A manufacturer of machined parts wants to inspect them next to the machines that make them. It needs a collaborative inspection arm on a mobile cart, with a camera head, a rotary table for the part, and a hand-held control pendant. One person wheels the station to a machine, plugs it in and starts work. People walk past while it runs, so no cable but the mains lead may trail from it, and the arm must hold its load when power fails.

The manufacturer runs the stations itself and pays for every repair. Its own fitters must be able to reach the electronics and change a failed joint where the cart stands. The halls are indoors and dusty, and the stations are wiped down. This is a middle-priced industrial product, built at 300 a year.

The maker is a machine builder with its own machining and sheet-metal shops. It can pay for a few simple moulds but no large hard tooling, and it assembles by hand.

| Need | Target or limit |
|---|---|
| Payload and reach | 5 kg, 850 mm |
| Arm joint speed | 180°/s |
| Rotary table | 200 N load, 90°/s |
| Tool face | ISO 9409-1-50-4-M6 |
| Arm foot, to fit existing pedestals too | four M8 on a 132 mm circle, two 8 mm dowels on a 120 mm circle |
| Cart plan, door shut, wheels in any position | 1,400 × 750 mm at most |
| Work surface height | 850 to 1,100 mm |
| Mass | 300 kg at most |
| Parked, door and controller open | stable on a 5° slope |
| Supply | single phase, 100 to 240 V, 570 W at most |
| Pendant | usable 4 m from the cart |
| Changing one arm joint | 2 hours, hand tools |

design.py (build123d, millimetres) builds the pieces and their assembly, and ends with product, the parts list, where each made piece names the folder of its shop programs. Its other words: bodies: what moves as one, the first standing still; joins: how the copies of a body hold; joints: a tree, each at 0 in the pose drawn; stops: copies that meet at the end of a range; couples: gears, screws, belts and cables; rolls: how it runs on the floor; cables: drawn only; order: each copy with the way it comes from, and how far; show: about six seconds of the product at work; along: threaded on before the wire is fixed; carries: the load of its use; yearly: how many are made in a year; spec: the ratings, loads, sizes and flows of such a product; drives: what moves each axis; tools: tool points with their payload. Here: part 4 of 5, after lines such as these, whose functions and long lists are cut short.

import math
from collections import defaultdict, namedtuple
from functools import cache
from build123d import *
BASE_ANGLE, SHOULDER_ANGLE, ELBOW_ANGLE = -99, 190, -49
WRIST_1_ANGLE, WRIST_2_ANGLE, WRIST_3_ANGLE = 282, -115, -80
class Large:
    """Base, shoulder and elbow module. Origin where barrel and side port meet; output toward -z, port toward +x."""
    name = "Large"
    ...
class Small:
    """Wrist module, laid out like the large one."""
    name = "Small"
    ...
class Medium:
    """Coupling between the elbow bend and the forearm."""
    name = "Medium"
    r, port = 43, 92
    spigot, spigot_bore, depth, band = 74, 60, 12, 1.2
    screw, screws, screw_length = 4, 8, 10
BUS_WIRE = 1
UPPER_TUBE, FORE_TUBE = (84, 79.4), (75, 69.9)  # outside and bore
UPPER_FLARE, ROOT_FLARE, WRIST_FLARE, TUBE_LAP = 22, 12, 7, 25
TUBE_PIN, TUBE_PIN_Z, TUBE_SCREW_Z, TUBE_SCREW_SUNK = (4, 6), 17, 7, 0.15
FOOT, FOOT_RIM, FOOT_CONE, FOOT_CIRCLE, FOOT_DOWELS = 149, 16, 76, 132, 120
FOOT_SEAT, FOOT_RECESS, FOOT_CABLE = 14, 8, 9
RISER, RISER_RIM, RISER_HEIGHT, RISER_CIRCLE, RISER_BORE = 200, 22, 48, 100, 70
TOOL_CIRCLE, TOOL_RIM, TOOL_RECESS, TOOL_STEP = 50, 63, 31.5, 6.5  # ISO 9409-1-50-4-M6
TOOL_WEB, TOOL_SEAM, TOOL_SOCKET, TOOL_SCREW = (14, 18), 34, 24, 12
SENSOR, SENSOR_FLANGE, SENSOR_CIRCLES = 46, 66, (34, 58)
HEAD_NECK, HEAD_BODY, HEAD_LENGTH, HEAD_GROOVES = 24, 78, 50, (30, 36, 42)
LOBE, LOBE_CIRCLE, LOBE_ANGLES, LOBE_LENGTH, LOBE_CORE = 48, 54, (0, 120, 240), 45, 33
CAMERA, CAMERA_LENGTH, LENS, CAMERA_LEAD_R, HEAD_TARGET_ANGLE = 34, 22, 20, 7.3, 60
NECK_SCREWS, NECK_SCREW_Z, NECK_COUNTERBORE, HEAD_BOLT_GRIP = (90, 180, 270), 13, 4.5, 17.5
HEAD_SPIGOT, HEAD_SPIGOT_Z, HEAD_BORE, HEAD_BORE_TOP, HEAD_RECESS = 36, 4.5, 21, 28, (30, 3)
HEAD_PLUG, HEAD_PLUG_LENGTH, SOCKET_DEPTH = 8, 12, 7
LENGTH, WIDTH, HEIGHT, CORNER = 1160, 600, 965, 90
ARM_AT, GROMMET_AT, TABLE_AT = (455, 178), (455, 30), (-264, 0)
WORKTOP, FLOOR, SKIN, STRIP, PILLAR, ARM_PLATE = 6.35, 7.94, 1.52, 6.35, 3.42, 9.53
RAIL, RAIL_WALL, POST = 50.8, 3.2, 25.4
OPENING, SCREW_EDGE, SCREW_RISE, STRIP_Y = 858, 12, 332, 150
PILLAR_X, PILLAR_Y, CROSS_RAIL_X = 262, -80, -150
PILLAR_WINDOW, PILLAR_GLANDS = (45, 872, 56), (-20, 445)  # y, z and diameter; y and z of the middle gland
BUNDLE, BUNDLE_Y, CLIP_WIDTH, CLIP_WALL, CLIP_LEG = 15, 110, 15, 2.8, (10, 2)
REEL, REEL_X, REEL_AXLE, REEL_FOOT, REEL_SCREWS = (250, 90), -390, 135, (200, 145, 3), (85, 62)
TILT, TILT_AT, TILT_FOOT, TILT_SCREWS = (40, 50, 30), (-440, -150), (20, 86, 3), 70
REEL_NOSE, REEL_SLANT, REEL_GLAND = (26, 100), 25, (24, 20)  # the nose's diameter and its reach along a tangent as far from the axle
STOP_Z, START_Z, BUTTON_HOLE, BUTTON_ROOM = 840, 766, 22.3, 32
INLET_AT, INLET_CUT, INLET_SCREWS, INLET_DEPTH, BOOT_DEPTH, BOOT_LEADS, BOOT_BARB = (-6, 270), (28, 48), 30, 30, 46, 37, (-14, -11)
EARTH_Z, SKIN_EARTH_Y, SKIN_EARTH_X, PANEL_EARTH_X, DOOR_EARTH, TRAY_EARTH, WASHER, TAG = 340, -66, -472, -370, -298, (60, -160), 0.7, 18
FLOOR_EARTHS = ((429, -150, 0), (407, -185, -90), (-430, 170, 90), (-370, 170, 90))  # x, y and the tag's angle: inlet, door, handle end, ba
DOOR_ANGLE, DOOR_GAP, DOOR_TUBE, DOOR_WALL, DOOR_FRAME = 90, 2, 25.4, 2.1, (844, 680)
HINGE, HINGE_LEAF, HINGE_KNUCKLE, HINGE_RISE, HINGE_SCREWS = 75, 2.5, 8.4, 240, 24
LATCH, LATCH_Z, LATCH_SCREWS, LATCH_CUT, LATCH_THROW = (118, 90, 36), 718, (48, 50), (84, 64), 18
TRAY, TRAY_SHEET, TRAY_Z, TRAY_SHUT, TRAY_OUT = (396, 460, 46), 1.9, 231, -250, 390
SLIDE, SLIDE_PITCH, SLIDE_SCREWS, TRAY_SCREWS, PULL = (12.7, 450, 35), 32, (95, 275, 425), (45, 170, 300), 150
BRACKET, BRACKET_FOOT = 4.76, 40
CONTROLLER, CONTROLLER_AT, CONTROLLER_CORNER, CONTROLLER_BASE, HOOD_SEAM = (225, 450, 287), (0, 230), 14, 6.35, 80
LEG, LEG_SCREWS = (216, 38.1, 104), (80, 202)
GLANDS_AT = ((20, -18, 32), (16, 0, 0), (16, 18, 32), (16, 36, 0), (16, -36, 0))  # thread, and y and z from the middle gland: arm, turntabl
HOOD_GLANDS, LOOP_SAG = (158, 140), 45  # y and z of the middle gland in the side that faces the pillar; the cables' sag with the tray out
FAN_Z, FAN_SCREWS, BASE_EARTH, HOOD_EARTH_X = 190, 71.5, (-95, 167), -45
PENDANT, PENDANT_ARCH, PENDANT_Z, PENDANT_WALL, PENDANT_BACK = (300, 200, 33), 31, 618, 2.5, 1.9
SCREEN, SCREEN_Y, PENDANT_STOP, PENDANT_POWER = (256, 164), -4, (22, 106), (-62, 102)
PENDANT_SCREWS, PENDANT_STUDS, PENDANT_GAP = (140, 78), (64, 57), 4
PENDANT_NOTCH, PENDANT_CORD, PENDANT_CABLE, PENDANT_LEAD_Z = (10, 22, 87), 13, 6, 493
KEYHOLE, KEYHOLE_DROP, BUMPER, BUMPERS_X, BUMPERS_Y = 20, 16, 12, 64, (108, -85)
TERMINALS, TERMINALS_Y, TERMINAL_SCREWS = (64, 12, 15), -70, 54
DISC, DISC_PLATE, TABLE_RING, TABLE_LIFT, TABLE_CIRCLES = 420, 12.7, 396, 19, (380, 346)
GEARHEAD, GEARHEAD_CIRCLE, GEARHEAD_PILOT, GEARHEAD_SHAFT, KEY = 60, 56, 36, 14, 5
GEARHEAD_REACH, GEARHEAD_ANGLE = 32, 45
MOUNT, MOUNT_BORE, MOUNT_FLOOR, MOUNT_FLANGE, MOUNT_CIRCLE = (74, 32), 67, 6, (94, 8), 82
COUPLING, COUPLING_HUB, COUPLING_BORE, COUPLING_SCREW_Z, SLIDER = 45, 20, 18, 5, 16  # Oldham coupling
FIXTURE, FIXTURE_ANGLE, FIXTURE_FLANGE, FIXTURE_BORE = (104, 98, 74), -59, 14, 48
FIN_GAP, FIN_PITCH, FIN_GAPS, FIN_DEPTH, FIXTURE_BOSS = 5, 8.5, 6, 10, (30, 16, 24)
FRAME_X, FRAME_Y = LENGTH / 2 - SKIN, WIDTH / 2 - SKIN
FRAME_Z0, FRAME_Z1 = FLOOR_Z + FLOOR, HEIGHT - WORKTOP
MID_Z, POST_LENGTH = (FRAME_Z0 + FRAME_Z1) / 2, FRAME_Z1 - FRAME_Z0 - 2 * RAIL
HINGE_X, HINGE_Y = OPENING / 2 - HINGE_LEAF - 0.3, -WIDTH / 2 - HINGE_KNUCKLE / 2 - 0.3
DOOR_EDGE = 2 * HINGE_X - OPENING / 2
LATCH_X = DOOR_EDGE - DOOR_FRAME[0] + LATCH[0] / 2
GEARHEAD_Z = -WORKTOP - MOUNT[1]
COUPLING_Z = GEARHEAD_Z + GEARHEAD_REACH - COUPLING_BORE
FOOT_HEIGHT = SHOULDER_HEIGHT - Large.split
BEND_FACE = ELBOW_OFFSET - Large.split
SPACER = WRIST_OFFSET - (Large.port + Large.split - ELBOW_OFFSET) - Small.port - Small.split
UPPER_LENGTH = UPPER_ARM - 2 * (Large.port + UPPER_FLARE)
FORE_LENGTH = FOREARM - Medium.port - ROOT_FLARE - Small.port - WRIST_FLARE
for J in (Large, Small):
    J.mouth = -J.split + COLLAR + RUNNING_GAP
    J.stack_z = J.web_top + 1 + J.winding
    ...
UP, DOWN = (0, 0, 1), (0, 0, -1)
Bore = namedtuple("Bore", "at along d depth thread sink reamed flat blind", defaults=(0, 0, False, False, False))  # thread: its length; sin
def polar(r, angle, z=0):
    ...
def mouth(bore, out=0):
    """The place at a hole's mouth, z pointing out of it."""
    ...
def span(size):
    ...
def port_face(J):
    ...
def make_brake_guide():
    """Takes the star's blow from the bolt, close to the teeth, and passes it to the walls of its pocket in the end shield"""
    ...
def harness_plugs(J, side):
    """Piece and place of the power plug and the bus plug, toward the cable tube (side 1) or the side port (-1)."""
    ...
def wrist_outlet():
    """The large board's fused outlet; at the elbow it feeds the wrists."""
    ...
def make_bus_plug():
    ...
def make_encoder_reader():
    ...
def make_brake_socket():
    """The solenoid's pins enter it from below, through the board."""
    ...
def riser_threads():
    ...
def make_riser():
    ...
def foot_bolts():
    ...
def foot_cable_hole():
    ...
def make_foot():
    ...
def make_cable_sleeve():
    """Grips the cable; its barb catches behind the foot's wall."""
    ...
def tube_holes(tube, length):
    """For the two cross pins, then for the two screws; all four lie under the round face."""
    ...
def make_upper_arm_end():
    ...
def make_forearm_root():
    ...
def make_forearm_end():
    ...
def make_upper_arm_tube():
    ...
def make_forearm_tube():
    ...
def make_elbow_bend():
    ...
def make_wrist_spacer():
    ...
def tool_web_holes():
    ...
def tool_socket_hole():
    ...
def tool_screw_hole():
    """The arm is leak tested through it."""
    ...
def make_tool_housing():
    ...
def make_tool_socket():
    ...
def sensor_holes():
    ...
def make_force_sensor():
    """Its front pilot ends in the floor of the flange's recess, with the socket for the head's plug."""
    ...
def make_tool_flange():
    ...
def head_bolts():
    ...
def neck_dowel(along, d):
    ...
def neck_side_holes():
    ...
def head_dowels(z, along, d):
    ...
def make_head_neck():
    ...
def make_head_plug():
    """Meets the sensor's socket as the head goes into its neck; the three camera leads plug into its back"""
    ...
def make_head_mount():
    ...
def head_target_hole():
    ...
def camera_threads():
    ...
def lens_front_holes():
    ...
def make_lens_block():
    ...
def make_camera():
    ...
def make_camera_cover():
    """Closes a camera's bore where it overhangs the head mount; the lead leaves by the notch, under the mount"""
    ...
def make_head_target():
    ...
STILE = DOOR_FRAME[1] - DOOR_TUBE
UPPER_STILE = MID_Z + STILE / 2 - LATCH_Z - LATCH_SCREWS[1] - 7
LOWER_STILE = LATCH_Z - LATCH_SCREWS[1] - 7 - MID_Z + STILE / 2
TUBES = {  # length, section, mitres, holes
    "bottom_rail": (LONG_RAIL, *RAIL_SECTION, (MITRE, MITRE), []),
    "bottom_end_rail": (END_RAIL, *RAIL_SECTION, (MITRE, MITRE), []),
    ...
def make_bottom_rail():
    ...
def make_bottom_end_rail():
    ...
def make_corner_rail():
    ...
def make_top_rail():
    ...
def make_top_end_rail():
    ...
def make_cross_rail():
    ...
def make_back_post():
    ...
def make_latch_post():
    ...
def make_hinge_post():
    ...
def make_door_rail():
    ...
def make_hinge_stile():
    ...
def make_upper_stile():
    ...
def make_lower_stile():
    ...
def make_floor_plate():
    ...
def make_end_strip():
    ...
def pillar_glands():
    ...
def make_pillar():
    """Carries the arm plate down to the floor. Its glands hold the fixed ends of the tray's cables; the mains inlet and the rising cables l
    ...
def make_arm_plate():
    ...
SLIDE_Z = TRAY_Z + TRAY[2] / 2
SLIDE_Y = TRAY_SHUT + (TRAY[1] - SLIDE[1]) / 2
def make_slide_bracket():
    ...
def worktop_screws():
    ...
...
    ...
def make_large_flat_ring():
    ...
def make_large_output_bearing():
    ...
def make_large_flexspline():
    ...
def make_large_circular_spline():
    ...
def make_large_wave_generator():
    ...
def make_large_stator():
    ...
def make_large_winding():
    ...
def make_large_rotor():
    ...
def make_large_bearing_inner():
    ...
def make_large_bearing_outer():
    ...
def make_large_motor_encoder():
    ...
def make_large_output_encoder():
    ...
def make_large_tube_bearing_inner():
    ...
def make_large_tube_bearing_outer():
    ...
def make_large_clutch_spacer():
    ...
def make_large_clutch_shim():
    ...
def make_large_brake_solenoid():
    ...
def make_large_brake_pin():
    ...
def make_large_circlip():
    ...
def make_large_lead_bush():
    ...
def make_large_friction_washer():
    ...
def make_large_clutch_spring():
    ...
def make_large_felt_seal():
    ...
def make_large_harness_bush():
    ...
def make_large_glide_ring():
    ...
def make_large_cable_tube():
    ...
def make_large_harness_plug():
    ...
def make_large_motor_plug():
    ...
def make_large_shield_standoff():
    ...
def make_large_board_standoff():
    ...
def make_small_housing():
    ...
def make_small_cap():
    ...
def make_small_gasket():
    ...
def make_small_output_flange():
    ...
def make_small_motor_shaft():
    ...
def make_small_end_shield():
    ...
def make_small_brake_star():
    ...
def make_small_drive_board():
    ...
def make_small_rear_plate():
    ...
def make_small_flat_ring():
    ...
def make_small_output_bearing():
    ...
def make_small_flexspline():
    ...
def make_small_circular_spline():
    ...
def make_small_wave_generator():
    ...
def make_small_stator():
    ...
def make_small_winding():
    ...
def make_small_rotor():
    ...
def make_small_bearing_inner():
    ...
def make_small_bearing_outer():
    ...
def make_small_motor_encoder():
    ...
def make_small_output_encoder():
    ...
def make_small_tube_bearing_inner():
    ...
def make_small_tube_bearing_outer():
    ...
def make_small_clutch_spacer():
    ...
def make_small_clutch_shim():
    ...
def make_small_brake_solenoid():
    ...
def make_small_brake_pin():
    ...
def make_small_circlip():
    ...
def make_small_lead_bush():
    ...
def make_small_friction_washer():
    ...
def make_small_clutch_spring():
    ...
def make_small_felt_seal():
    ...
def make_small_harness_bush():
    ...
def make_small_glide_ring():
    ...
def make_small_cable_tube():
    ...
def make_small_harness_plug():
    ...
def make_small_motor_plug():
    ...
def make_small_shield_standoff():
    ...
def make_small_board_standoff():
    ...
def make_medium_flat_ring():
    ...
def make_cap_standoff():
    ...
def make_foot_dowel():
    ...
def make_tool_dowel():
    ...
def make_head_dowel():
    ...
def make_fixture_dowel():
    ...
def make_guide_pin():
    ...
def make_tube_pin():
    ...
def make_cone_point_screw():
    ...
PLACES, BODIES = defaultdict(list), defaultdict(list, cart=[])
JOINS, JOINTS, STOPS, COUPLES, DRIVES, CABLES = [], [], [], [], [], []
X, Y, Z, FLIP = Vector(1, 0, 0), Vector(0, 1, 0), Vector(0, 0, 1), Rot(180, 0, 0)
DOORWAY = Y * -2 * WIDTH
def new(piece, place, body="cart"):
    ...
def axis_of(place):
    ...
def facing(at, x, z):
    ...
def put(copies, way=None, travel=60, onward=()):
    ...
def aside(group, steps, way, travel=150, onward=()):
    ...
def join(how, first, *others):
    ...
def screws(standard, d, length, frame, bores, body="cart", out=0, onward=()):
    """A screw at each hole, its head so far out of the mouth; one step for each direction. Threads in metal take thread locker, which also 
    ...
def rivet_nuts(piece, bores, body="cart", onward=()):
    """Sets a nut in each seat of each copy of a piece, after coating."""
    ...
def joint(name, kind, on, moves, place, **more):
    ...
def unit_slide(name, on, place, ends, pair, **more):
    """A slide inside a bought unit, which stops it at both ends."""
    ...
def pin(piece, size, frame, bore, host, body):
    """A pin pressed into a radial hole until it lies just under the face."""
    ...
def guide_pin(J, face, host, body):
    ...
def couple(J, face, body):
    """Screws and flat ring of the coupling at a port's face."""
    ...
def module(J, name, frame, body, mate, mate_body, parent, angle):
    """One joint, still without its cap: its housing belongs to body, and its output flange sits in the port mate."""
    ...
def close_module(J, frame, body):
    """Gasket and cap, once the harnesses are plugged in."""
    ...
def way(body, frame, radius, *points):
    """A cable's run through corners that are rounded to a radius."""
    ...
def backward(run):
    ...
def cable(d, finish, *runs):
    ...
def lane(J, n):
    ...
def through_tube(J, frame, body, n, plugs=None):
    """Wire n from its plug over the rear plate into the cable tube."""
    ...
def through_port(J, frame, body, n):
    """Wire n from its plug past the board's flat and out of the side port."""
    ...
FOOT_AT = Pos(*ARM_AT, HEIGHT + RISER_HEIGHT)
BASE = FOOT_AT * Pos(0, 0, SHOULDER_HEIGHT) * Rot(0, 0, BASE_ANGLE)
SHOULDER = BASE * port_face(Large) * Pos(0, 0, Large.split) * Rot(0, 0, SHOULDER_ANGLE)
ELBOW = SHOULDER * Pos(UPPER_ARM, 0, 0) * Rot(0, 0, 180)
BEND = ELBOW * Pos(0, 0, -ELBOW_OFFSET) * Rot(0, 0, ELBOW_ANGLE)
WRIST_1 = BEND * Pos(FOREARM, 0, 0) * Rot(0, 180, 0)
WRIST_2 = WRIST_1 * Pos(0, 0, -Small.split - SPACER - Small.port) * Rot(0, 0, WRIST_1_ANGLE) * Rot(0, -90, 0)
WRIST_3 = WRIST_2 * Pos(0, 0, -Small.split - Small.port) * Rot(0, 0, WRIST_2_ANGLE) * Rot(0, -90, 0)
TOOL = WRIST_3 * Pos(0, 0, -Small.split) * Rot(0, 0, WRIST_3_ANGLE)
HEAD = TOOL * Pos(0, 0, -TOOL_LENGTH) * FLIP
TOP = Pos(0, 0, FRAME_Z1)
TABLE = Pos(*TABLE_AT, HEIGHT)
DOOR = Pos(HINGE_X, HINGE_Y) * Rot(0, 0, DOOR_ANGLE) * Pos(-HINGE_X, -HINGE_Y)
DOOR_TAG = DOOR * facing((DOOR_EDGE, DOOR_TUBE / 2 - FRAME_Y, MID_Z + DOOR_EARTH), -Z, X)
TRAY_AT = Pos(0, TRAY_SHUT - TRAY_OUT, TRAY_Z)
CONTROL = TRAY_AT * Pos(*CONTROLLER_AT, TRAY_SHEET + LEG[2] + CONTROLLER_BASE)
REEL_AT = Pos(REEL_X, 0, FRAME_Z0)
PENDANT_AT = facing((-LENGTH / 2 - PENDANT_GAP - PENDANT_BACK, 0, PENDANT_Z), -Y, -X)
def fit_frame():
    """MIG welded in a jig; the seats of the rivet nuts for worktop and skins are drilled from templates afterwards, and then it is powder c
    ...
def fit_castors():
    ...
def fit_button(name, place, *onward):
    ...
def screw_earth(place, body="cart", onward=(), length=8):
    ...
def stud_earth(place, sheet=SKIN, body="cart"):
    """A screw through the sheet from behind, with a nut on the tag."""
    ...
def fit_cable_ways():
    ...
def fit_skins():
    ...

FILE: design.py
def fit_worktop():
    turned = TABLE * Rot(0, 0, FIXTURE_ANGLE)
    plate, stand = turned * Pos(0, 0, TABLE_LIFT), turned * Pos(0, 0, TABLE_LIFT + DISC_PLATE)
    top, bush = new("Worktop", TOP), new("Desk grommet", Pos(*GROMMET_AT, HEIGHT))
    mount, coupling, crossed = TABLE * Pos(0, 0, GEARHEAD_Z), turned * Pos(0, 0, COUPLING_Z), turned * Rot(0, 0, 90)
    motor = [new("Table motor", mount * Rot(0, 0, GEARHEAD_ANGLE)), new("Table motor shaft", turned * Pos(0, 0, GEARHEAD_Z), "turntable")]
    drive = [put(motor), put(new("Motor mount", mount), Z), *screws("ISO4762", 5, 16, mount, gearhead_screws(), onward=[Z * MOUNT[1]]), put(new("Coupling hub", coupling, "turntable"), Z),
             *screws("ISO4026", 5, 12, coupling, [coupling_thread()], "turntable", 12 - (COUPLING - GEARHEAD_SHAFT) / 2, [coupling.y_axis.direction * COUPLING]),
             put(new("Coupling slider", coupling * Pos(0, 0, COUPLING_HUB), "turntable"), Z)]
    fixture, boss = new("Fixture", stand, "turntable"), new("Fixture boss", stand * Pos(FIXTURE[0] / 2, 0, FIXTURE_BOSS[2]) * Rot(0, 90, 0), "turntable")
    dowel = new("Fixture dowel", plate * mouth(disc_dowel(), -6), "turntable")
    join("press", "Turntable disc-1", dowel)
    join("glue", fixture, boss)
    joint("turntable", "hinge", "cart", "turntable", TABLE)
    DRIVES.append({"joint": "turntable", "by": motor, "rated": 20, "peak": 40, "speed": 90, "brake": False})
    table = [put(new("Turntable disc", plate, "turntable")), put(new("Table hub", crossed, "turntable"), -Z), *screws("ISO4762", 5, 12, crossed, hub_screws(), "turntable"),
             put([new("Table inner ring", turned, "turntable"), new("Table outer ring", TABLE)], -Z), *screws("ISO4762", 5, 16, turned, table_ring_screws(), "turntable")]
    return [put(top, Z), *screws("ISO10642", 6, 20, TOP, worktop_screws()), put(bush, Z), *screws("ISO10642", 4, 8, Pos(*GROMMET_AT, HEIGHT), grommet_screws()),
            *aside("table drive", drive, -Z, 100, [DOORWAY]), *screws("ISO10642", 5, 16, TOP, mount_screws()),
            *aside("turntable", table, Z), *screws("ISO4762", 5, 16, TABLE, table_ring_threads(), out=WORKTOP, onward=[Z * -60, X * 50, DOORWAY]),
            put(dowel, Z), *aside("fixture", [put(fixture), put(boss, stand.x_axis.direction)], Z, 40), *screws("ISO4762", 5, 20, stand, fixture_screws(), "turntable", onward=[Z * FIXTURE[2]])]


def fit_tray():
    def carried(piece, place):
        return new(piece, place, "tray")

    steps, slides = [], []
    for turned in (Rot(0, 0, 0), Rot(0, 180, 0)):
        place = Pos(0, SLIDE_Y, SLIDE_Z) * turned * Pos(-TRAY[0] / 2 - SLIDE[0], 0)
        slides.append([new("Slide outer", place), new("Slide middle", place * Pos(0, -TRAY_OUT / 2), "slides"), carried("Slide inner", place * Pos(0, -TRAY_OUT))])
        steps += [put(slides[-1], -Y, WIDTH),
                  *screws("ISO7380", 4, 6, place, [Bore((1.2, y, 0), (-1, 0, 0), 4, 0) for y in SLIDE_SCREWS], onward=[place.x_axis.direction * 20, DOORWAY])]
    line = facing((0, SLIDE_Y, SLIDE_Z), X, Y)
    unit_slide("slides", "cart", line, (0, TRAY_OUT / 2), slides[0][:2], holds_by=slides[0][:2])  # the slides' own detents hold the tray in and out
    unit_slide("tray", "slides", line, (0, TRAY_OUT / 2), slides[0][1:], holds_by=slides[0][1:])
    tray = [put(carried("Tray", TRAY_AT)), *rivet_nuts("Tray", tray_seats(), "tray"),
            put(carried("Tray pull", TRAY_AT * Pos(0, 0, pull_screws()[0].at[2])), -Y), *screws("ISO7380", 5, 12, TRAY_AT, pull_screws(), "tray"),
            *stud_earth(TRAY_AT * Pos(*CONTROLLER_AT) * Pos(*TRAY_EARTH, TRAY_SHEET) * Rot(0, 0, 180), TRAY_SHEET, "tray")]
    wall, side, lid = carried("Hood wall", CONTROL), carried("Hood side", CONTROL), carried("Hood lid", CONTROL * Pos(0, 0, CONTROLLER[2]))
    ledges = [carried("Hood ledge", CONTROL * Pos(0, y)) for y in span(2 * LEG_SCREWS[1])]
    seats = [carried("Lid ledge", CONTROL * Pos(0, y, CONTROLLER[2] - BRACKET)) for y in span(2 * LID_LEDGE_Y)]
    join("weld", wall, side, *ledges, *seats)
    fan = CONTROL * facing((CONTROLLER[0] / 2 - SKIN, 0, FAN_Z), Y, X)
    hood = [put(wall), put(side, X), put(seats, Z), put(ledges, -Z), put(carried("Fan", fan), -Z, 260), *screws("ISO7380", 4, 10, fan, fan_threads(), "tray", SKIN),
            *screw_earth(CONTROL * Pos(HOOD_EARTH_X, LEG_SCREWS[1], STRIP) * Rot(0, 0, -90), "tray", [Y * -80, Z * -120])]
    for (d, _, _), hole in zip(GLANDS_AT, gland_holes()):
        place = CONTROL * mouth(hole)
        hood += [put(carried(f"Cable gland M{d}", place), X), put(carried(f"Gland locknut M{d}", place * Pos(0, 0, -SKIN) * FLIP), -X, 60, [Y * -60, Z * CONTROLLER[2]])]
    base = CONTROL * Pos(0, 0, -CONTROLLER_BASE)
    box = [put(carried("Controller base", base)), *screw_earth(CONTROL * Pos(*BASE_EARTH), "tray"),
           *screw_earth(base * facing((TRAY_EARTH[0] + 2 * TAG, TRAY_EARTH[1], 0), -X, -Z), "tray")]
    for name, (at, _) in sorted(UNITS.items(), key=lambda unit: unit[1][1][2]):
        box += [put(carried(name, CONTROL * Pos(*at)), Z), *screws("ISO7380", 4, 8, CONTROL * Pos(*at), unit_feet(name), "tray")]
    tray += [put([carried("Controller leg", base * Pos(0, y, -LEG[2] / 2)) for y in span(2 * LEG_SCREWS[1])], Z), *aside("controller", [*box, *aside("hood", hood, Z, 200)], Z, 60),
             put([carried("Toothed washer", TRAY_AT * mouth(hole)) for hole in leg_screws()], -Z), *screws("ISO4762", 6, 120, TRAY_AT, leg_screws(), "tray", WASHER)]
    return [*steps, *aside("tray", tray, Z, 60, [DOORWAY]), *screws("ISO7380", 4, 12, TRAY_AT, tray_seats(), "tray", 1.2),
            put(lid, Z, 20, [DOORWAY]), *screws("ISO10642", 4, 16, CONTROL * Pos(0, 0, CONTROLLER[2]), lid_screws(), "tray", onward=[DOORWAY])]  # after wiring


def fit_door():
    def hung(piece, place):
        return new(piece, DOOR * place, "door")

    y, near, far = DOOR_TUBE / 2 - FRAME_Y, DOOR_EDGE - DOOR_TUBE / 2, DOOR_EDGE - DOOR_FRAME[0] + DOOR_TUBE / 2
    face = facing((0, -FRAME_Y, 0), X, -Y)
    skin = hung("Door skin", face)
    border = [hung("Upper stile", facing((far, y, MID_Z + (STILE - UPPER_STILE) / 2), -Z, -Y)), hung("Door rail", facing(((near + far) / 2, y, MID_Z + STILE / 2), -X, -Y)),
              hung("Hinge stile", facing((near, y, MID_Z), Z, -Y)), hung("Door rail", facing(((near + far) / 2, y, MID_Z - STILE / 2), X, -Y)),
              hung("Lower stile", facing((far, y, MID_Z - (STILE - LOWER_STILE) / 2), -Z, -Y))]
    join("weld", skin, *border)
    seat = face * Pos(LATCH_X, LATCH_Z)
    latch = [hung("Latch", seat), new("Latch bolt", DOOR * seat, "latch")]
    leaf = [put(skin), *[put(tube, -axis_of(DOOR * face)) for tube in border], *rivet_nuts("Hinge stile", TUBES["hinge_stile"][-1], "door"),
            *screw_earth(DOOR_TAG, "door", length=16), put(latch, -axis_of(DOOR * face)),
            put(hung("Latch bezel", seat * Pos(0, 0, SKIN)), axis_of(DOOR * face)), *screws("ISO10642", 4, 16, DOOR * seat * Pos(0, 0, SKIN), bezel_screws(), "door")]
    fixing = []
    for rise in span(2 * HINGE_RISE):
        pin = Pos(HINGE_X, HINGE_Y, MID_Z + rise)
        leaf += [put([new("Frame leaf", pin), hung("Door leaf", pin)], Y), *screws("ISO10642", 4, 12, DOOR * pin, hinge_holes(-1), "door")]
        fixing += screws("ISO10642", 4, 12, pin, hinge_holes(1), onward=[X * -80, DOORWAY])
    joint("door", "hinge", "cart", "door", Pos(HINGE_X, HINGE_Y, MID_Z), range=[-DOOR_ANGLE, 95], after={"slides": TRAY_OUT / 2, "tray": TRAY_OUT / 2}, holds_by="hand")
    STOPS.append({"joint": "door", "at": -DOOR_ANGLE, "between": [skin, "Top rail-1"]})
    unit_slide("latch", "door", DOOR * seat * Pos(0, 0, -30) * Rot(0, -90, 0), (0, LATCH_THROW), latch, holds_by=latch)  # its spring throws the bolt and its lock holds it
    back = facing((0, FRAME_Y, MID_Z), -X, Y)
    panel = [put(new("Back panel", back)), *stud_earth(facing((PANEL_EARTH_X, FRAME_Y, EARTH_Z), -Z, -Y))]
    return [*aside("door", leaf, -Y), *fixing, *aside("back panel", panel, Y, 60), *screws("ISO7380", 6, 16, back, back_panel_screws())]


def fit_pendant():
    shell, screen = new("Pendant shell", PENDANT_AT), new("Touch screen", PENDANT_AT * Pos(0, SCREEN_Y, PENDANT[2] - PENDANT_WALL))
    rear = PENDANT_AT * Pos(0, 0, -PENDANT_BACK)
    back = new("Pendant back", rear)
    join("glue", shell, screen)
    bumpers = [new("Pendant bumper", rear * Pos(*at)) for at in bumper_places()]
    plate = [put(back), put(bumpers, X), put(new("Pendant terminals", PENDANT_AT), -X), *screws("ISO7380", 3, 8, PENDANT_AT, terminal_threads(), out=PENDANT_BACK)]
    join("glue", back, *bumpers)
    join("rests", back, "Pendant stud-1", "Pendant stud-2")
    steps = [put(shell), put(screen, X), *fit_button("Pendant stop", PENDANT_AT * Pos(*PENDANT_STOP, PENDANT[2])),
             *fit_button("Pendant power", PENDANT_AT * Pos(*PENDANT_POWER, PENDANT[2])),
             put(new("Pendant cord grip", PENDANT_AT * Plane.XZ.offset(PENDANT[1] / 2).location), X), *aside("pendant back", plate, X, 60),
             *screws("TAPPING", 2.9, 9.5, rear, pendant_screws())]
    return [{"group": "pendant", "steps": steps}, {"put": ["@pendant"], "path": [[0, 0, KEYHOLE_DROP], [-60, 0, 0]]}]


def link(name, body, tube, holes, frame, first, last):
    """An arm tube with its two ends, bonded, and pinned and screwed while the glue is wet; first and last: piece and port."""
    middle, ends = new(tube, frame, body), [new(*end, body) for end in (first, last)]
    join("glue", middle, *ends)
    along, pins = axis_of(frame), [pin("Tube pin", TUBE_PIN, frame, hole, end, body) for hole, end in zip(holes, ends)]
    return aside(name, [put(middle), put(ends[0], -along), put(ends[1], along), *pins, *screws("ISO10642", 3, 6, frame, holes[2:], body, -TUBE_SCREW_SUNK)], along, 40)


def fit_tool():
    def dowel(hole):
        return new("Head dowel", HEAD * mouth(hole, -5), "tool")

    out, lens = axis_of(HEAD), HEAD * Pos(0, 0, HEAD_LENGTH)
    flange, front = new("Tool flange", TOOL, "tool"), new("Lens block", lens, "tool")
    neck, mount, plug = (new(piece, HEAD, "tool") for piece in ("Head neck", "Head mount", "Head plug"))
    sensor = [put(flange), put(new("Force sensor", TOOL, "tool"), -out), *screws("ISO4762", 3, 8, TOOL, sensor_holes(), "tool")]
    case, socket = new("Tool housing", TOOL, "tool"), new("Tool socket", TOOL * mouth(tool_socket_hole()), "tool")
    wrist = [put(case), guide_pin(Small, TOOL, case, "tool"), put(socket, TOOL.x_axis.direction), *aside("sensor", sensor, out),
             *screws("ISO4762", 4, 10, TOOL, tool_web_holes(), "tool"), *screws("ISO4762", 3, 6, TOOL, [tool_screw_hole()], "tool")]
    cameras = [new("Camera", lens * Pos(polar(LOBE_CIRCLE / 2, a, LOBE_LENGTH - 3)), "tool") for a in LOBE_ANGLES]
    covers = [new("Camera cover", lens * Rot(0, 0, a) * Pos(LOBE_CIRCLE / 2, 0), "tool") for a in LOBE_ANGLES]
    side = lens * mouth(head_target_hole())
    target = new("Head target", side, "tool")
    flange_pin, neck_pin = new("Tool dowel", HEAD * Pos(TOOL_CIRCLE / 2, 0, -5), "tool"), dowel(neck_dowel(DOWN, 4))
    lens_pins = [dowel(hole) for hole in head_dowels(HEAD_LENGTH, DOWN, 4)]
    join("press", case, socket)
    join("press", flange, flange_pin)
    join("press", neck, neck_pin)
    join("press", mount, *lens_pins)
    join("press", front, *covers)
    join("glue", mount, plug)
    join("glue", front, target)
    eyes = [put(front), put(cameras, -out), *screws("ISO4026", 4, 6, lens, camera_threads(), "tool", 6 - (LOBE - CAMERA) / 2), put(covers, -out), put(target, axis_of(side))]
    head = [put(mount), put(lens_pins, out), *aside("cameras", eyes, out, 40), *screws("ISO4762", 5, 50, lens, lens_front_holes()[1:2], "tool"), put(plug, -out)]
    return [*aside("tool flange", wrist, out, 40), *couple(Small, TOOL, "tool"), put(flange_pin, out), put(neck, out), *screws("ISO4762", 6, 25, HEAD, head_bolts(), "tool"),
            put(neck_pin, out), *aside("head", head, out, 50), *screws("ISO4762", 5, 16, HEAD, neck_side_holes()[len(NECK_SCREWS):], "tool")]


def fit_arm():
    """Each harness is drawn through and plugged in as its coupling is closed; a cap goes on only when both its harnesses are in."""
    def fitted(J, name, frame, body, mate, mate_body, parent, angle, way):
        caps[name] = close_module(J, frame, body)
        return aside(name, module(J, name, frame, body, mate, mate_body, parent, angle), way, 40)

    caps = {}
    seat, foot = Pos(*ARM_AT, HEIGHT), FOOT_AT * Pos(0, 0, FOOT_HEIGHT)
    p1, p2, p3 = (frame * port_face(Large) for frame in (BASE, SHOULDER, ELBOW))
    p4, p5, p6 = (frame * port_face(Small) for frame in (WRIST_1, WRIST_2, WRIST_3))
    bend, root, neck = BEND * Pos(0, 0, BEND_FACE), BEND * port_face(Medium), p5 * Pos(0, 0, SPACER)
    riser, dowels = new("Riser", seat), [new("Foot dowel", FOOT_AT * Pos(x, 0, -9)) for x in span(FOOT_DOWELS)]
    knee, spacer = new("Elbow bend", BEND, "forearm"), new("Wrist spacer", p5, "wrist 1 link")
    join("press", riser, *dowels)
    return [put(riser, Z), *screws("ISO4762", 10, 35, seat, riser_threads(), out=WORKTOP + ARM_PLATE, onward=[Z * -60, X * -300, DOORWAY]), put(dowels, Z),
            put(new("Foot", FOOT_AT), Z), guide_pin(Large, foot, "Foot-1", "cart"),
            *screws("ISO4762", 8, 30, FOOT_AT, foot_bolts()), put(new("Cable sleeve", FOOT_AT * mouth(foot_cable_hole())), -Y),
            *fitted(Large, "base", BASE, "shoulder link", foot, "cart", "cart", BASE_ANGLE + 90, Z), *couple(Large, foot, "cart"),
            *fitted(Large, "shoulder", SHOULDER, "upper arm", p1, "shoulder link", "shoulder link", SHOULDER_ANGLE - 270, axis_of(p1)), *couple(Large, p1, "shoulder link"),
            *caps.pop("base"),
            *link("upper arm", "upper arm", "Upper arm tube", tube_holes(UPPER_TUBE, UPPER_LENGTH), p2 * Pos(0, 0, UPPER_FLARE), ("Upper arm end", p2), ("Upper arm end", p3)),
            *couple(Large, p2, "upper arm"),
            *fitted(Large, "elbow", ELBOW, "upper arm", bend, "forearm", "upper arm", ELBOW_ANGLE + 180, axis_of(p2)), *couple(Large, p3, "upper arm"),
            *aside("elbow bend", [put(knee), guide_pin(Large, bend, knee, "forearm"), guide_pin(Medium, root, knee, "forearm")], -axis_of(bend), 60), *couple(Large, bend, "forearm"),
            *link("forearm", "forearm", "Forearm tube", tube_holes(FORE_TUBE, FORE_LENGTH), root * Pos(0, 0, ROOT_FLARE), ("Forearm root", root), ("Forearm end", p4)),
            *couple(Medium, root, "forearm"),
            *fitted(Small, "wrist 1", WRIST_1, "forearm", neck, "wrist 1 link", "forearm", WRIST_1_ANGLE - 180, axis_of(root)), *couple(Small, p4, "forearm"),
            *aside("wrist spacer", [put(spacer), guide_pin(Small, neck, spacer, "wrist 1 link")], -axis_of(p5), 60), *couple(Small, neck, "wrist 1 link"),
            *fitted(Small, "wrist 2", WRIST_2, "wrist 1 link", p6, "wrist 2 link", "wrist 1 link", WRIST_2_ANGLE + 180, -axis_of(p5)), *couple(Small, p5, "wrist 1 link"),
            *fitted(Small, "wrist 3", WRIST_3, "wrist 2 link", TOOL, "tool", "wrist 2 link", WRIST_3_ANGLE, -axis_of(p6)), *couple(Small, p6, "wrist 2 link"),
            *fit_tool(), *sum(caps.values(), [])]


def lay_arm_cables():
    """The 48 V pair and the bus pair, from board to board; they twist in the cable tubes. Each pair comes with its plugs, which pass the tubes one after the other.
    The first four wires are the base cable's own cores."""
    to_wrists = [wrist_outlet(), harness_plugs(Large, 1)[1]]
    for n, colour in enumerate(("red", "black", "white", "black")):
        finish, wide, narrow = f"{colour} plastic", lane(Large, n), lane(Small, n)
        thick, thin = (Large.wire, Small.wire) if n < 2 else (BUS_WIRE, BUS_WIRE)
        cable(thick, finish, through_tube(Large, BASE, "shoulder link", n),
              way("cart", FOOT_AT, 25, (wide, 0, FOOT_HEIGHT), (wide, 0, FOOT_CABLE), (wide, 22 - FOOT / 2, FOOT_CABLE)))
        cable(thick, finish, through_port(Large, BASE, "shoulder link", n), backward(through_tube(Large, SHOULDER, "upper arm", n)))
        cable(thick, finish, through_port(Large, SHOULDER, "upper arm", n), backward(through_port(Large, ELBOW, "upper arm", n)))
        cable(thin, finish, through_tube(Large, ELBOW, "upper arm", n, to_wrists), way("forearm", BEND, 50, (0, narrow, BEND_FACE), (0, narrow, 0), (Medium.port, narrow, 0)),
              backward(through_port(Small, WRIST_1, "forearm", n)))
        cable(thin, finish, through_tube(Small, WRIST_1, "forearm", n), backward(through_port(Small, WRIST_2, "wrist 1 link", n)))
        cable(thin, finish, through_tube(Small, WRIST_2, "wrist 1 link", n), backward(through_port(Small, WRIST_3, "wrist 2 link", n)))
        cable(thin, finish, through_tube(Small, WRIST_3, "wrist 2 link", n), way("tool", TOOL, 0, (0, narrow, 0), (0, narrow, 2 - TOOL_WEB[1])))
    for a in LOBE_ANGLES:
        r, out, back = CAMERA_LEAD_R, LOBE_CIRCLE / 2, HEAD_LENGTH + LOBE_LENGTH - 3 - CAMERA_LENGTH
        cable(1.6, "black plastic", way("tool", HEAD * Rot(0, 0, a), 5, (r, 0, HEAD_SPIGOT_Z + HEAD_PLUG_LENGTH), (r, 0, HEAD_LENGTH - 3.5), (out, 0, back - 9), (out, 0, back)))
    cable(3, "black plastic", way("tool", TOOL, 0, (SENSOR / 2, 0, -TOOL_SOCKET), (Small.r - 4, 0, -TOOL_SOCKET)))


def terminal(unit, x, y=0):
    (cx, cy), size = UNITS[unit]
    return (cx + x, cy + y, size[2])


def lay_cart_cables():
    """Five flexing cables swing between the glands in the controller's side and those of the pillar, which face the middle of the tray's travel.
    They are so short that they hang clear above tray and slide all the way.
    Behind the pillar the mains cable drops to the inlet; the others climb, and all but the arm's run under the worktop in clips"""
    def loop(k, start, knee, d, *onward):
        """From a terminal, round a knee at that x, out of the hood and through the pillar."""
        (x0, y0, z0), (x1, y1, z1) = gland_holes()[k].at, Vector(pillar_glands()[k].at) + Z * FRAME_Z0
        duct = FRAME_X - RAIL + 6 + 3.2 * d
        return [*way("tray", CONTROL, 3.2 * d, start, (*start[:2], z0), *([(knee, y0, z0)] if knee else []), (x0 + 55, y0, z0), (x0 + 140, y0 + 60, z0 - LOOP_SAG - 10)),
                *way("cart", Location(), 3.2 * d, (x1 - 140, y1 - 60, z1 - LOOP_SAG + 10), (x1 - 55, y1, z1), (duct, y1, z1), *[(duct, *p) if len(p) == 2 else p for p in onward])]

    def climbs(k, y):
        return [(pillar_glands()[k].at[1], 600), (y, 780), (y, PILLAR_WINDOW[1])]

    def clipped(y, across, up):
        return [(400, y, PILLAR_WINDOW[1] + up), *[(x, BUNDLE_Y + across, under + up) for x in (PILLAR_X + 20, CROSS_RAIL_X - 50)]]

    under, inside, foot = FRAME_Z1 - RAIL - BUNDLE / 2 - CLIP_WALL, BUTTONS["Stop"][6] + BUTTONS["Stop"][7] - LENGTH / 2, HEIGHT + RISER_HEIGHT + FOOT_CABLE
    lead_x, axle, boot = -LENGTH / 2 - PENDANT_GAP - PENDANT_BACK - PENDANT_CORD, FRAME_Z0 + REEL_AXLE, FRAME_X - BOOT_LEADS
    cable(11.5, "black rubber", loop(0, terminal("Safety unit", -20, -12), 45, 11.5, *climbs(0, GROMMET_AT[1]), (*GROMMET_AT, PILLAR_WINDOW[1]),
                                     (*GROMMET_AT, foot), (ARM_AT[0], ARM_AT[1] + 22 - FOOT / 2, foot)))
    servo = [tuple(Vector(TABLE_AT) + polar(r, GEARHEAD_ANGLE + 90, HEIGHT + GEARHEAD_Z - 90)) for r in (2 * GEARHEAD, GEARHEAD / 2)]
    cable(8, "black rubber", loop(1, terminal("Safety unit", 20, 5), 70, 8, *climbs(1, 42), *clipped(42, -3.3, 0), *servo))
    cable(6, "grey rubber", loop(2, terminal("Safety unit", -17, 27), 30, 6, *climbs(2, 51), *clipped(51, 3, -3.05), (-400, BUNDLE_Y, under - 10), (-460, -STRIP_Y, STOP_Z), (inside, -STRIP_Y, STOP_Z)))
    cable(PENDANT_CABLE, "black rubber", loop(3, terminal("Safety unit", 0, 15), 45, PENDANT_CABLE, *climbs(3, 59), *clipped(59, 3, 3.05),
                                              (REEL_X, BUNDLE_Y + 20, under), (REEL_X, BUNDLE_Y + 20, axle), (REEL_X, REEL[1] / 2 + REEL_GLAND[1], axle)))
    nose = REEL_AT * reel_mouth()
    knee = nose * Pos(0, 0, (PENDANT_LEAD_Z - nose.position.Z) / math.sin(math.radians(REEL_SLANT)))
    cable(PENDANT_CABLE, "black rubber", way("cart", Location(), 3.2 * PENDANT_CABLE, nose.position, knee.position,  # the same cable, after 4.5 m on the reel
                                             (lead_x, 0, PENDANT_LEAD_Z), (lead_x, 0, PENDANT_Z + TERMINALS_Y - TERMINALS[1] / 2)))
    y, z = INLET_AT
    cable(8, "black rubber", loop(4, terminal("Safety unit", 35, 27), None, 8, (y, z + 90), (boot, y, z + 45), (boot, y, z + 15)))
    cable(4, "grey rubber", way("cart", Pos(inside, -STRIP_Y), 14, (0, 0, STOP_Z - 9), (25, 0, STOP_Z - 9), (25, 0, START_Z), (0, 0, START_Z)))
    cable(5, "grey rubber", way("cart", Pos(inside, -STRIP_Y - 9), 16, (0, 0, STOP_Z), (25, 0, STOP_Z), (25, 0, FRAME_Z0 + 15),
                                (TILT_AT[0] - TILT[0] / 2 - inside, 0, FRAME_Z0 + 15)))  # from the stop button to the tilt sensor


def lay_pendant_wires():
    """Both channels of the stop button go straight to the cable's cores, past the screen"""
    strip, back = TERMINALS_Y + TERMINALS[1] / 2, PENDANT[2] - PENDANT_WALL - 14
    for step, colour in ((-6, "red"), (-2, "red"), (2, "yellow"), (6, "yellow")):
        x, y = PENDANT_STOP[0] + step, PENDANT_STOP[1] - (BUTTONS["Pendant stop"][0] + 5) / 2
        cable(1.2, f"{colour} plastic", way("cart", PENDANT_AT, 0, (x, strip, PENDANT_CORD), (x, y, PENDANT_CORD)))
    for step, colour in ((-3, "red"), (3, "black")):
        x, y = PENDANT_POWER[0] + step, PENDANT_POWER[1] - (BUTTONS["Pendant power"][0] + 5) / 2
        cable(1.6, f"{colour} plastic", way("cart", PENDANT_AT, 0, (x, y, back + 2), (x, SCREEN_Y + SCREEN[1] / 2 + 5, back + 2)))
    for x, colour in ((-24, "blue"), (-16, "grey")):  # 24 V and Ethernet
        cable(3, f"{colour} plastic", way("cart", PENDANT_AT, 10, (x, strip, 5), (x, strip + 30, 5), (x, strip + 30, back)))


def lay_controller_wires():
    def to_computer(x):
        return terminal("Safety unit", x, -32), terminal("Control computer", x - 20, 76)

    def to_chopper(y):
        return terminal("Safety unit", -45, y), terminal("Brake chopper", -2, y - 10)

    for colour, a, b in (("brown", terminal("Safety unit", -40, -34), terminal("Drive supply", -15, 40)), ("red", terminal("Drive supply", 15, 20), terminal("Safety unit", -22, -34)),
                         ("brown", terminal("Safety unit", -44, 30), terminal("Logic supply", 0, 20)), ("blue", terminal("Logic supply", 0, -5), terminal("Safety unit", -46, 5)),
                         ("red", *to_chopper(-2)), ("black", *to_chopper(-9)),  # the arm's rail
                         ("grey", *to_chopper(-16)),  # the contactors' NC contacts, across the chopper's switch
                         ("brown", terminal("Brake chopper", -12, -31), terminal("Braking resistor", -7, 74)),
                         ("brown", terminal("Brake chopper", 8, -31), terminal("Braking resistor", 3, 74)),
                         ("white", terminal("Braking resistor", 8, 55), terminal("Safety unit", -10, -36)),  # its thermal switch
                         ("blue", *to_computer(40)),  # 24 V
                         ("white", *to_computer(30)),  # the arm's RS-485 pair
                         ("white", *to_computer(20)),  # the turntable's RS-485 pair
                         ("grey", *to_computer(10)),  # the pendant's Ethernet
                         ("yellow", *to_computer(0))):  # the stop signal
        high = max(a[2], b[2]) + 18
        cable(4, f"{colour} plastic", way("tray", CONTROL, 13, a, (*a[:2], high), (*b[:2], high), b))
    start = terminal("Control computer", 22, -40)
    cable(2.5, "black plastic", way("tray", CONTROL, 10, start, (*start[:2], FAN_Z + 20), (CONTROLLER[0] / 2 - 14, -40, FAN_Z + 20)))


def lay_earth_wires():
    def earth(*points, body="cart", frame=Location(), start=()):
        cable(3, "green plastic", start, way(body, frame, 10, *points))

    def to_floor(k, height):
        x, y, angle = FLOOR_EARTHS[k]
        return [tuple(Vector(x, y) + polar(r, angle, z)) for r, z in ((TAG + 22, height), (TAG + 22, FRAME_Z0 + 2.5), (TAG, FRAME_Z0 + 2.5))]

    (y, z), boot, tag = INLET_AT, FRAME_X - BOOT_LEADS, EARTH_Z - TAG
    earth((boot, y - 8, z - 10), (boot, PILLAR_Y - 30, z - 10), *to_floor(0, z - 10))
    earth((boot, y - 8, z + 10), (boot, SKIN_EARTH_Y, z + 10), (FRAME_X - 3, SKIN_EARTH_Y, z + 10), (FRAME_X - 3, SKIN_EARTH_Y, tag))
    strap = way("door", DOOR_TAG, 0, (TAG, 0, 2.7), (TAG + 3, 0, 2.7))
    earth((395, -280, 236), (375, -245, 250), *to_floor(1, 250), start=strap)  # with slack for the door's swing
    for k, x in ((2, SKIN_EARTH_X), (3, PANEL_EARTH_X)):
        earth((x, FRAME_Y - 3, tag), (x, FRAME_Y - 3, tag - 40), (x, FRAME_Y - 45, tag - 50), *to_floor(k, tag - 65))
    for start, foot, end in (((BASE_EARTH[0] + TAG, BASE_EARTH[1], 2.5), (-24, BASE_EARTH[1], 2.5), terminal("Safety unit", -32, 34)),
                             ((HOOD_EARTH_X, LEG_SCREWS[1] - TAG, STRIP + 2.5), (HOOD_EARTH_X, 160, STRIP + 2.5), terminal("Safety unit", -45, 18))):
        earth(start, foot, (*foot[:2], 145), (*end[:2], 145), end, body="tray", frame=CONTROL)
    earth((TAG, 0, -2.7), (-2 * TAG, 0, -2.7), (-2 * TAG, 0, 2.7 - LEG[2]), (-TAG, 0, 2.7 - LEG[2]), body="tray", frame=CONTROL * Pos(*TRAY_EARTH, -CONTROLLER_BASE))


ORDER = [*fit_frame(), *fit_castors(), *fit_cable_ways(), *fit_skins(), *fit_worktop(), *fit_tray(), *fit_door(), *fit_arm(), *fit_pendant()]
join("snap", "Foot-1", "Cable sleeve-1")
lay_arm_cables()
lay_cart_cables()
lay_pendant_wires()
lay_controller_wires()
lay_earth_wires()

if __name__ == "__main__":
    def copies(piece, shape):
        return [place * shape for place in PLACES[piece]]

    assembly = Compound(children=[
        *copies("Floor plate", make_floor_plate()),  # Floor plate
        *copies("Bottom rail", make_bottom_rail()),  # Bottom rail
        *copies("Corner rail", make_corner_rail()),  # Corner rail
        *copies("Bottom end rail", make_bottom_end_rail()),  # Bottom end rail
        *copies("Top rail", make_top_rail()),  # Top rail
        *copies("Top end rail", make_top_end_rail()),  # Top end rail
        *copies("Hinge post", make_hinge_post()),  # Hinge post
        *copies("Latch post", make_latch_post()),  # Latch post
        *copies("Back post", make_back_post()),  # Back post
        *copies("End strip", make_end_strip()),  # End strip
        *copies("Pillar", make_pillar()),  # Pillar
        *copies("Arm plate", make_arm_plate()),  # Arm plate
        *copies("Cross rail", make_cross_rail()),  # Cross rail
        *copies("Slide bracket", make_slide_bracket()),  # Slide bracket
        *copies("Rivet nut M4", make_rivet_nut_m4()),  # Rivet nut M4
        *copies("Rivet nut M6", make_rivet_nut_m6()),  # Rivet nut M6
        *copies("Castor stem", make_castor_stem()),  # Castor stem
        *copies("Castor fork", make_castor_fork()),  # Castor fork
        *copies("Castor wheel", make_castor_wheel()),  # Castor wheel
        *copies("Castor tyre", make_castor_tyre()),  # Castor tyre
        *copies("Castor pad", make_castor_pad()),  # Castor pad
        *copies("Arm end skin", make_arm_end_skin()),  # Arm end skin
        *copies("Mains inlet", make_mains_inlet()),  # Mains inlet
        *copies("Inlet boot", make_inlet_boot()),  # Inlet boot
        *copies("Pillar grommet", make_pillar_grommet()),  # Pillar grommet
        *copies("Bundle clip", make_bundle_clip()),  # Bundle clip
        *copies("Cable reel", make_cable_reel()),  # Cable reel
        *copies("Tilt sensor", make_tilt_sensor()),  # Tilt sensor
        *copies("Toothed washer", make_toothed_washer()),  # Toothed washer
        *copies("Earth tag", make_earth_tag()),  # Earth tag
        *copies("Earth nut", make_earth_nut()),  # Earth nut
        *copies("Handle end skin", make_handle_end_skin()),  # Handle end skin
        *copies("Cable guide", make_cable_guide()),  # Cable guide
        *copies("Pendant stud", make_pendant_stud()),  # Pendant stud

        *copies("Handle bar", make_handle_bar()),  # Handle bar
        *copies("Handle end", make_handle_end()),  # Handle end
        *copies("Stop body", make_stop_body()),  # Stop body
        *copies("Stop knob", make_stop_knob()),  # Stop knob
        *copies("Stop contacts", make_stop_contacts()),  # Stop contacts
        *copies("Start body", make_start_body()),  # Start body
        *copies("Start knob", make_start_knob()),  # Start knob
        *copies("Start contacts", make_start_contacts()),  # Start contacts
        *copies("Worktop", make_worktop()),  # Worktop
        *copies("Desk grommet", make_desk_grommet()),  # Desk grommet
        *copies("Table motor", make_table_motor()),  # Table motor
        *copies("Table motor shaft", make_table_motor_shaft()),  # Table motor shaft
        *copies("Motor mount", make_motor_mount()),  # Motor mount
        *copies("Coupling hub", make_coupling_hub()),  # Coupling hub
        *copies("Coupling slider", make_coupling_slider()),  # Coupling slider
        *copies("Fixture", make_fixture()),  # Fixture
        *copies("Fixture boss", make_fixture_boss()),  # Fixture boss
        *copies("Fixture dowel", make_fixture_dowel()),  # Fixture dowel
        *copies("Turntable disc", make_turntable_disc()),  # Turntable disc
        *copies("Table hub", make_table_hub()),  # Table hub
        *copies("Table inner ring", make_table_inner_ring()),  # Table inner ring
        *copies("Table outer ring", make_table_outer_ring()),  # Table outer ring
        *copies("Slide outer", make_slide_outer()),  # Slide outer
        *copies("Slide middle", make_slide_middle()),  # Slide middle
        *copies("Slide inner", make_slide_inner()),  # Slide inner
        *copies("Tray", make_tray()),  # Tray
        *copies("Tray pull", make_tray_pull()),  # Tray pull
        *copies("Hood wall", make_hood_wall()),  # Hood wall
        *copies("Hood side", make_hood_side()),  # Hood side
        *copies("Hood lid", make_hood_lid()),  # Hood lid
        *copies("Hood ledge", make_hood_ledge()),  # Hood ledge
        *copies("Lid ledge", make_lid_ledge()),  # Lid ledge
        *copies("Fan", make_fan()),  # Fan
        *copies("Cable gland M20", make_cable_gland_m20()),  # Cable gland M20
        *copies("Gland locknut M20", make_gland_locknut_m20()),  # Gland locknut M20
        *copies("Cable gland M16", make_cable_gland_m16()),  # Cable gland M16
        *copies("Gland locknut M16", make_gland_locknut_m16()),  # Gland locknut M16
        *copies("Controller base", make_controller_base()),  # Controller base
        *copies("Logic supply", make_logic_supply()),  # Logic supply
        *copies("Safety unit", make_safety_unit()),  # Safety unit
        *copies("Drive supply", make_drive_supply()),  # Drive supply
        *copies("Brake chopper", make_brake_chopper()),  # Brake chopper
        *copies("Braking resistor", make_braking_resistor()),  # Braking resistor
        *copies("Control computer", make_control_computer()),  # Control computer
        *copies("Controller leg", make_controller_leg()),  # Controller leg
        *copies("Door skin", make_door_skin()),  # Door skin
        *copies("Upper stile", make_upper_stile()),  # Upper stile
        *copies("Door rail", make_door_rail()),  # Door rail
        *copies("Hinge stile", make_hinge_stile()),  # Hinge stile
        *copies("Lower stile", make_lower_stile()),  # Lower stile
        *copies("Latch", make_latch()),  # Latch
        *copies("Latch bolt", make_latch_bolt()),  # Latch bolt
        *copies("Latch bezel", make_latch_bezel()),  # Latch bezel
        *copies("Frame leaf", make_frame_leaf()),  # Frame leaf
        *copies("Door leaf", make_door_leaf()),  # Door leaf
        *copies("Back panel", make_back_panel()),  # Back panel
        *copies("Riser", make_riser()),  # Riser
        *copies("Foot dowel", make_foot_dowel()),  # Foot dowel
        *copies("Foot", make_foot()),  # Foot
        *copies("Cable sleeve", make_cable_sleeve()),  # Cable sleeve
        *copies("Large housing", make_large_housing()),  # Large housing
        *copies("Large motor shaft", make_large_motor_shaft()),  # Large motor shaft
        *copies("Large stator", make_large_stator()),  # Large stator
        *copies("Large rotor", make_large_rotor()),  # Large rotor
        *copies("Large winding", make_large_winding()),  # Large winding
        *copies("Large bearing outer", make_large_bearing_outer()),  # Large bearing outer
        *copies("Large bearing inner", make_large_bearing_inner()),  # Large bearing inner
        *copies("Large output bearing", make_large_output_bearing()),  # Large output bearing
        *copies("Large flexspline", make_large_flexspline()),  # Large flexspline
        *copies("Large circular spline", make_large_circular_spline()),  # Large circular spline
        *copies("Large wave generator", make_large_wave_generator()),  # Large wave generator
        *copies("Large output flange", make_large_output_flange()),  # Large output flange
        *copies("Large cable tube", make_large_cable_tube()),  # Large cable tube
        *copies("Large felt seal", make_large_felt_seal()),  # Large felt seal
        *copies("Large harness bush", make_large_harness_bush()),  # Large harness bush
        *copies("Large glide ring", make_large_glide_ring()),  # Large glide ring
        *copies("Large end shield", make_large_end_shield()),  # Large end shield
        *copies("Large clutch spring", make_large_clutch_spring()),  # Large clutch spring
        *copies("Large friction washer", make_large_friction_washer()),  # Large friction washer
        *copies("Large brake star", make_large_brake_star()),  # Large brake star
        *copies("Large clutch shim", make_large_clutch_shim()),  # Large clutch shim
        *copies("Large brake solenoid", make_large_brake_solenoid()),  # Large brake solenoid
        *copies("Large brake pin", make_large_brake_pin()),  # Large brake pin
        *copies("Brake guide", make_brake_guide()),  # Brake guide
        *copies("Large motor encoder", make_large_motor_encoder()),  # Large motor encoder
        *copies("Large drive board", make_large_drive_board()),  # Large drive board
        *copies("Large output encoder", make_large_output_encoder()),  # Large output encoder
        *copies("Encoder reader", make_encoder_reader()),  # Encoder reader
        *copies("Large harness plug", make_large_harness_plug()),  # Large harness plug
        *copies("Large motor plug", make_large_motor_plug()),  # Large motor plug
        *copies("Brake socket", make_brake_socket()),  # Brake socket
        *copies("Large lead bush", make_large_lead_bush()),  # Large lead bush
        *copies("Large rear plate", make_large_rear_plate()),  # Large rear plate
        *copies("Large tube bearing outer", make_large_tube_bearing_outer()),  # Large tube bearing outer
        *copies("Large tube bearing inner", make_large_tube_bearing_inner()),  # Large tube bearing inner
        *copies("Large clutch spacer", make_large_clutch_spacer()),  # Large clutch spacer
        *copies("Large circlip", make_large_circlip()),  # Large circlip
        *copies("Large gasket", make_large_gasket()),  # Large gasket
        *copies("Large cap", make_large_cap()),  # Large cap
        *copies("Large shield standoff", make_large_shield_standoff()),  # Large shield standoff
        *copies("Large board standoff", make_large_board_standoff()),  # Large board standoff
        *copies("Cap standoff", make_cap_standoff()),  # Cap standoff
        *copies("Cone point screw", make_cone_point_screw()),  # Cone point screw
        *copies("Guide pin", make_guide_pin()),  # Guide pin
        *copies("Tube pin", make_tube_pin()),  # Tube pin
        *copies("Large flat ring", make_large_flat_ring()),  # Large flat ring
        *copies("Upper arm tube", make_upper_arm_tube()),  # Upper arm tube
        *copies("Upper arm end", make_upper_arm_end()),  # Upper arm end
        *copies("Elbow bend", make_elbow_bend()),  # Elbow bend
        *copies("Forearm tube", make_forearm_tube()),  # Forearm tube
        *copies("Forearm root", make_forearm_root()),  # Forearm root
        *copies("Forearm end", make_forearm_end()),  # Forearm end
        *copies("Medium flat ring", make_medium_flat_ring()),  # Medium flat ring
        *copies("Small housing", make_small_housing()),  # Small housing
        *copies("Small motor shaft", make_small_motor_shaft()),  # Small motor shaft
        *copies("Small stator", make_small_stator()),  # Small stator
        *copies("Small rotor", make_small_rotor()),  # Small rotor
        *copies("Small winding", make_small_winding()),  # Small winding
        *copies("Small bearing outer", make_small_bearing_outer()),  # Small bearing outer
        *copies("Small bearing inner", make_small_bearing_inner()),  # Small bearing inner
        *copies("Small output bearing", make_small_output_bearing()),  # Small output bearing
        *copies("Small flexspline", make_small_flexspline()),  # Small flexspline
        *copies("Small circular spline", make_small_circular_spline()),  # Small circular spline
        *copies("Small wave generator", make_small_wave_generator()),  # Small wave generator
        *copies("Small output flange", make_small_output_flange()),  # Small output flange
        *copies("Small cable tube", make_small_cable_tube()),  # Small cable tube
        *copies("Small felt seal", make_small_felt_seal()),  # Small felt seal
        *copies("Small harness bush", make_small_harness_bush()),  # Small harness bush
        *copies("Small glide ring", make_small_glide_ring()),  # Small glide ring
        *copies("Small end shield", make_small_end_shield()),  # Small end shield
        *copies("Small clutch spring", make_small_clutch_spring()),  # Small clutch spring
        *copies("Small friction washer", make_small_friction_washer()),  # Small friction washer
        *copies("Small brake star", make_small_brake_star()),  # Small brake star
        *copies("Small clutch shim", make_small_clutch_shim()),  # Small clutch shim
        *copies("Small brake solenoid", make_small_brake_solenoid()),  # Small brake solenoid
        *copies("Small brake pin", make_small_brake_pin()),  # Small brake pin
        *copies("Small motor encoder", make_small_motor_encoder()),  # Small motor encoder
        *copies("Small drive board", make_small_drive_board()),  # Small drive board
        *copies("Small output encoder", make_small_output_encoder()),  # Small output encoder
        *copies("Small harness plug", make_small_harness_plug()),  # Small harness plug
        *copies("Small motor plug", make_small_motor_plug()),  # Small motor plug
        *copies("Bus plug", make_bus_plug()),  # Bus plug
        *copies("Small lead bush", make_small_lead_bush()),  # Small lead bush
        *copies("Small rear plate", make_small_rear_plate()),  # Small rear plate
        *copies("Small tube bearing outer", make_small_tube_bearing_outer()),  # Small tube bearing outer
        *copies("Small tube bearing inner", make_small_tube_bearing_inner()),  # Small tube bearing inner
        *copies("Small clutch spacer", make_small_clutch_spacer()),  # Small clutch spacer
        *copies("Small circlip", make_small_circlip()),  # Small circlip
        *copies("Small gasket", make_small_gasket()),  # Small gasket
        *copies("Small cap", make_small_cap()),  # Small cap
        *copies("Small shield standoff", make_small_shield_standoff()),  # Small shield standoff
        *copies("Small board standoff", make_small_board_standoff()),  # Small board standoff
        *copies("Small flat ring", make_small_flat_ring()),  # Small flat ring
        *copies("Wrist spacer", make_wrist_spacer()),  # Wrist spacer
        *copies("Tool flange", make_tool_flange()),  # Tool flange
        *copies("Head mount", make_head_mount()),  # Head mount
        *copies("Head neck", make_head_neck()),  # Head neck
        *copies("Head plug", make_head_plug()),  # Head plug
        *copies("Lens block", make_lens_block()),  # Lens block
        *copies("Force sensor", make_force_sensor()),  # Force sensor
        *copies("Tool housing", make_tool_housing()),  # Tool housing
        *copies("Tool socket", make_tool_socket()),  # Tool socket
        *copies("Camera", make_camera()),  # Camera
        *copies("Camera cover", make_camera_cover()),  # Camera cover
        *copies("Head target", make_head_target()),  # Head target
        *copies("Tool dowel", make_tool_dowel()),  # Tool dowel
        *copies("Head dowel", make_head_dowel()),  # Head dowel
        *copies("Pendant shell", make_pendant_shell()),  # Pendant shell
        *copies("Touch screen", make_touch_screen()),  # Touch screen
        *copies("Pendant back", make_pendant_back()),  # Pendant back
        *copies("Pendant bumper", make_pendant_bumper()),  # Pendant bumper
        *copies("Pendant terminals", make_pendant_terminals()),  # Pendant terminals
        *copies("Pendant stop body", make_pendant_stop_body()),  # Pendant stop body
        *copies("Pendant stop knob", make_pendant_stop_knob()),  # Pendant stop knob
        *copies("Pendant stop contacts", make_pendant_stop_contacts()),  # Pendant stop contacts
        *copies("Pendant power body", make_pendant_power_body()),  # Pendant power body
        *copies("Pendant power knob", make_pendant_power_knob()),  # Pendant power knob
        *copies("Pendant power contacts", make_pendant_power_contacts()),  # Pendant power contacts
        *copies("Pendant cord grip", make_pendant_cord_grip()),  # Pendant cord grip
        *copies("Cap screw M6x35", make_screw("ISO4762", 6, 35)),  # Cap screw M6x35
        *copies("Button screw M3x8", make_screw("ISO7380", 3, 8)),  # Button screw M3x8
        *copies("Button screw M6x10", make_screw("ISO7380", 6, 10)),  # Button screw M6x10
        *copies("Button screw M4x8", make_screw("ISO7380", 4, 8)),  # Button screw M4x8
        *copies("Button screw M6x8", make_screw("ISO7380", 6, 8)),  # Button screw M6x8
        *copies("Button screw M6x16", make_screw("ISO7380", 6, 16)),  # Button screw M6x16
        *copies("Cap screw M8x25", make_screw("ISO4762", 8, 25)),  # Cap screw M8x25
        *copies("Cap screw M5x12", make_screw("ISO4762", 5, 12)),  # Cap screw M5x12
        *copies("Cap screw M5x16", make_screw("ISO4762", 5, 16)),  # Cap screw M5x16
        *copies("Countersunk screw M6x20", make_screw("ISO10642", 6, 20)),  # Countersunk screw M6x20
        *copies("Countersunk screw M5x16", make_screw("ISO10642", 5, 16)),  # Countersunk screw M5x16
        *copies("Cap screw M5x20", make_screw("ISO4762", 5, 20)),  # Cap screw M5x20
        *copies("Button screw M4x6", make_screw("ISO7380", 4, 6)),  # Button screw M4x6
        *copies("Button screw M5x12", make_screw("ISO7380", 5, 12)),  # Button screw M5x12
        *copies("Button screw M4x10", make_screw("ISO7380", 4, 10)),  # Button screw M4x10
        *copies("Cap screw M6x120", make_screw("ISO4762", 6, 120)),  # Cap screw M6x120
        *copies("Button screw M4x12", make_screw("ISO7380", 4, 12)),  # Button screw M4x12
        *copies("Countersunk screw M4x12", make_screw("ISO10642", 4, 12)),  # Countersunk screw M4x12
        *copies("Cap screw M10x35", make_screw("ISO4762", 10, 35)),  # Cap screw M10x35
        *copies("Cap screw M8x30", make_screw("ISO4762", 8, 30)),  # Cap screw M8x30
        *copies("Cap screw M4x30", make_screw("ISO4762", 4, 30)),  # Cap screw M4x30
        *copies("Cap screw M4x16", make_screw("ISO4762", 4, 16)),  # Cap screw M4x16
        *copies("Set screw M3x3", make_screw("ISO4026", 3, 3)),  # Set screw M3x3
        *copies("Cap screw M2x6", make_screw("ISO4762", 2, 6)),  # Cap screw M2x6
        *copies("Set screw M2x4", make_screw("ISO4026", 2, 4)),  # Set screw M2x4
        *copies("Set screw M5x12", make_screw("ISO4026", 5, 12)),  # Set screw M5x12
        *copies("Set screw M4x6", make_screw("ISO4026", 4, 6)),  # Set screw M4x6
        *copies("Cap screw M3x6", make_screw("ISO4762", 3, 6)),  # Cap screw M3x6
        *copies("Cap screw M6x25", make_screw("ISO4762", 6, 25)),  # Cap screw M6x25
        *copies("Countersunk screw M4x16", make_screw("ISO10642", 4, 16)),  # Countersunk screw M4x16
        *copies("Sealing screw M3x6", make_screw("SEALING", 3, 6)),  # Sealing screw M3x6
        *copies("Countersunk screw M4x8", make_screw("ISO10642", 4, 8)),  # Countersunk screw M4x8
        *copies("Countersunk screw M4x10", make_screw("ISO10642", 4, 10)),  # Countersunk screw M4x10
        *copies("Cap screw M3x25", make_screw("ISO4762", 3, 25)),  # Cap screw M3x25
        *copies("Cap screw M3x10", make_screw("ISO4762", 3, 10)),  # Cap screw M3x10
        *copies("Countersunk screw M3x6", make_screw("ISO10642", 3, 6)),  # Countersunk screw M3x6
        *copies("Countersunk screw M3x8", make_screw("ISO10642", 3, 8)),  # Countersunk screw M3x8
        *copies("Countersunk screw M3x16", make_screw("ISO10642", 3, 16)),  # Countersunk screw M3x16
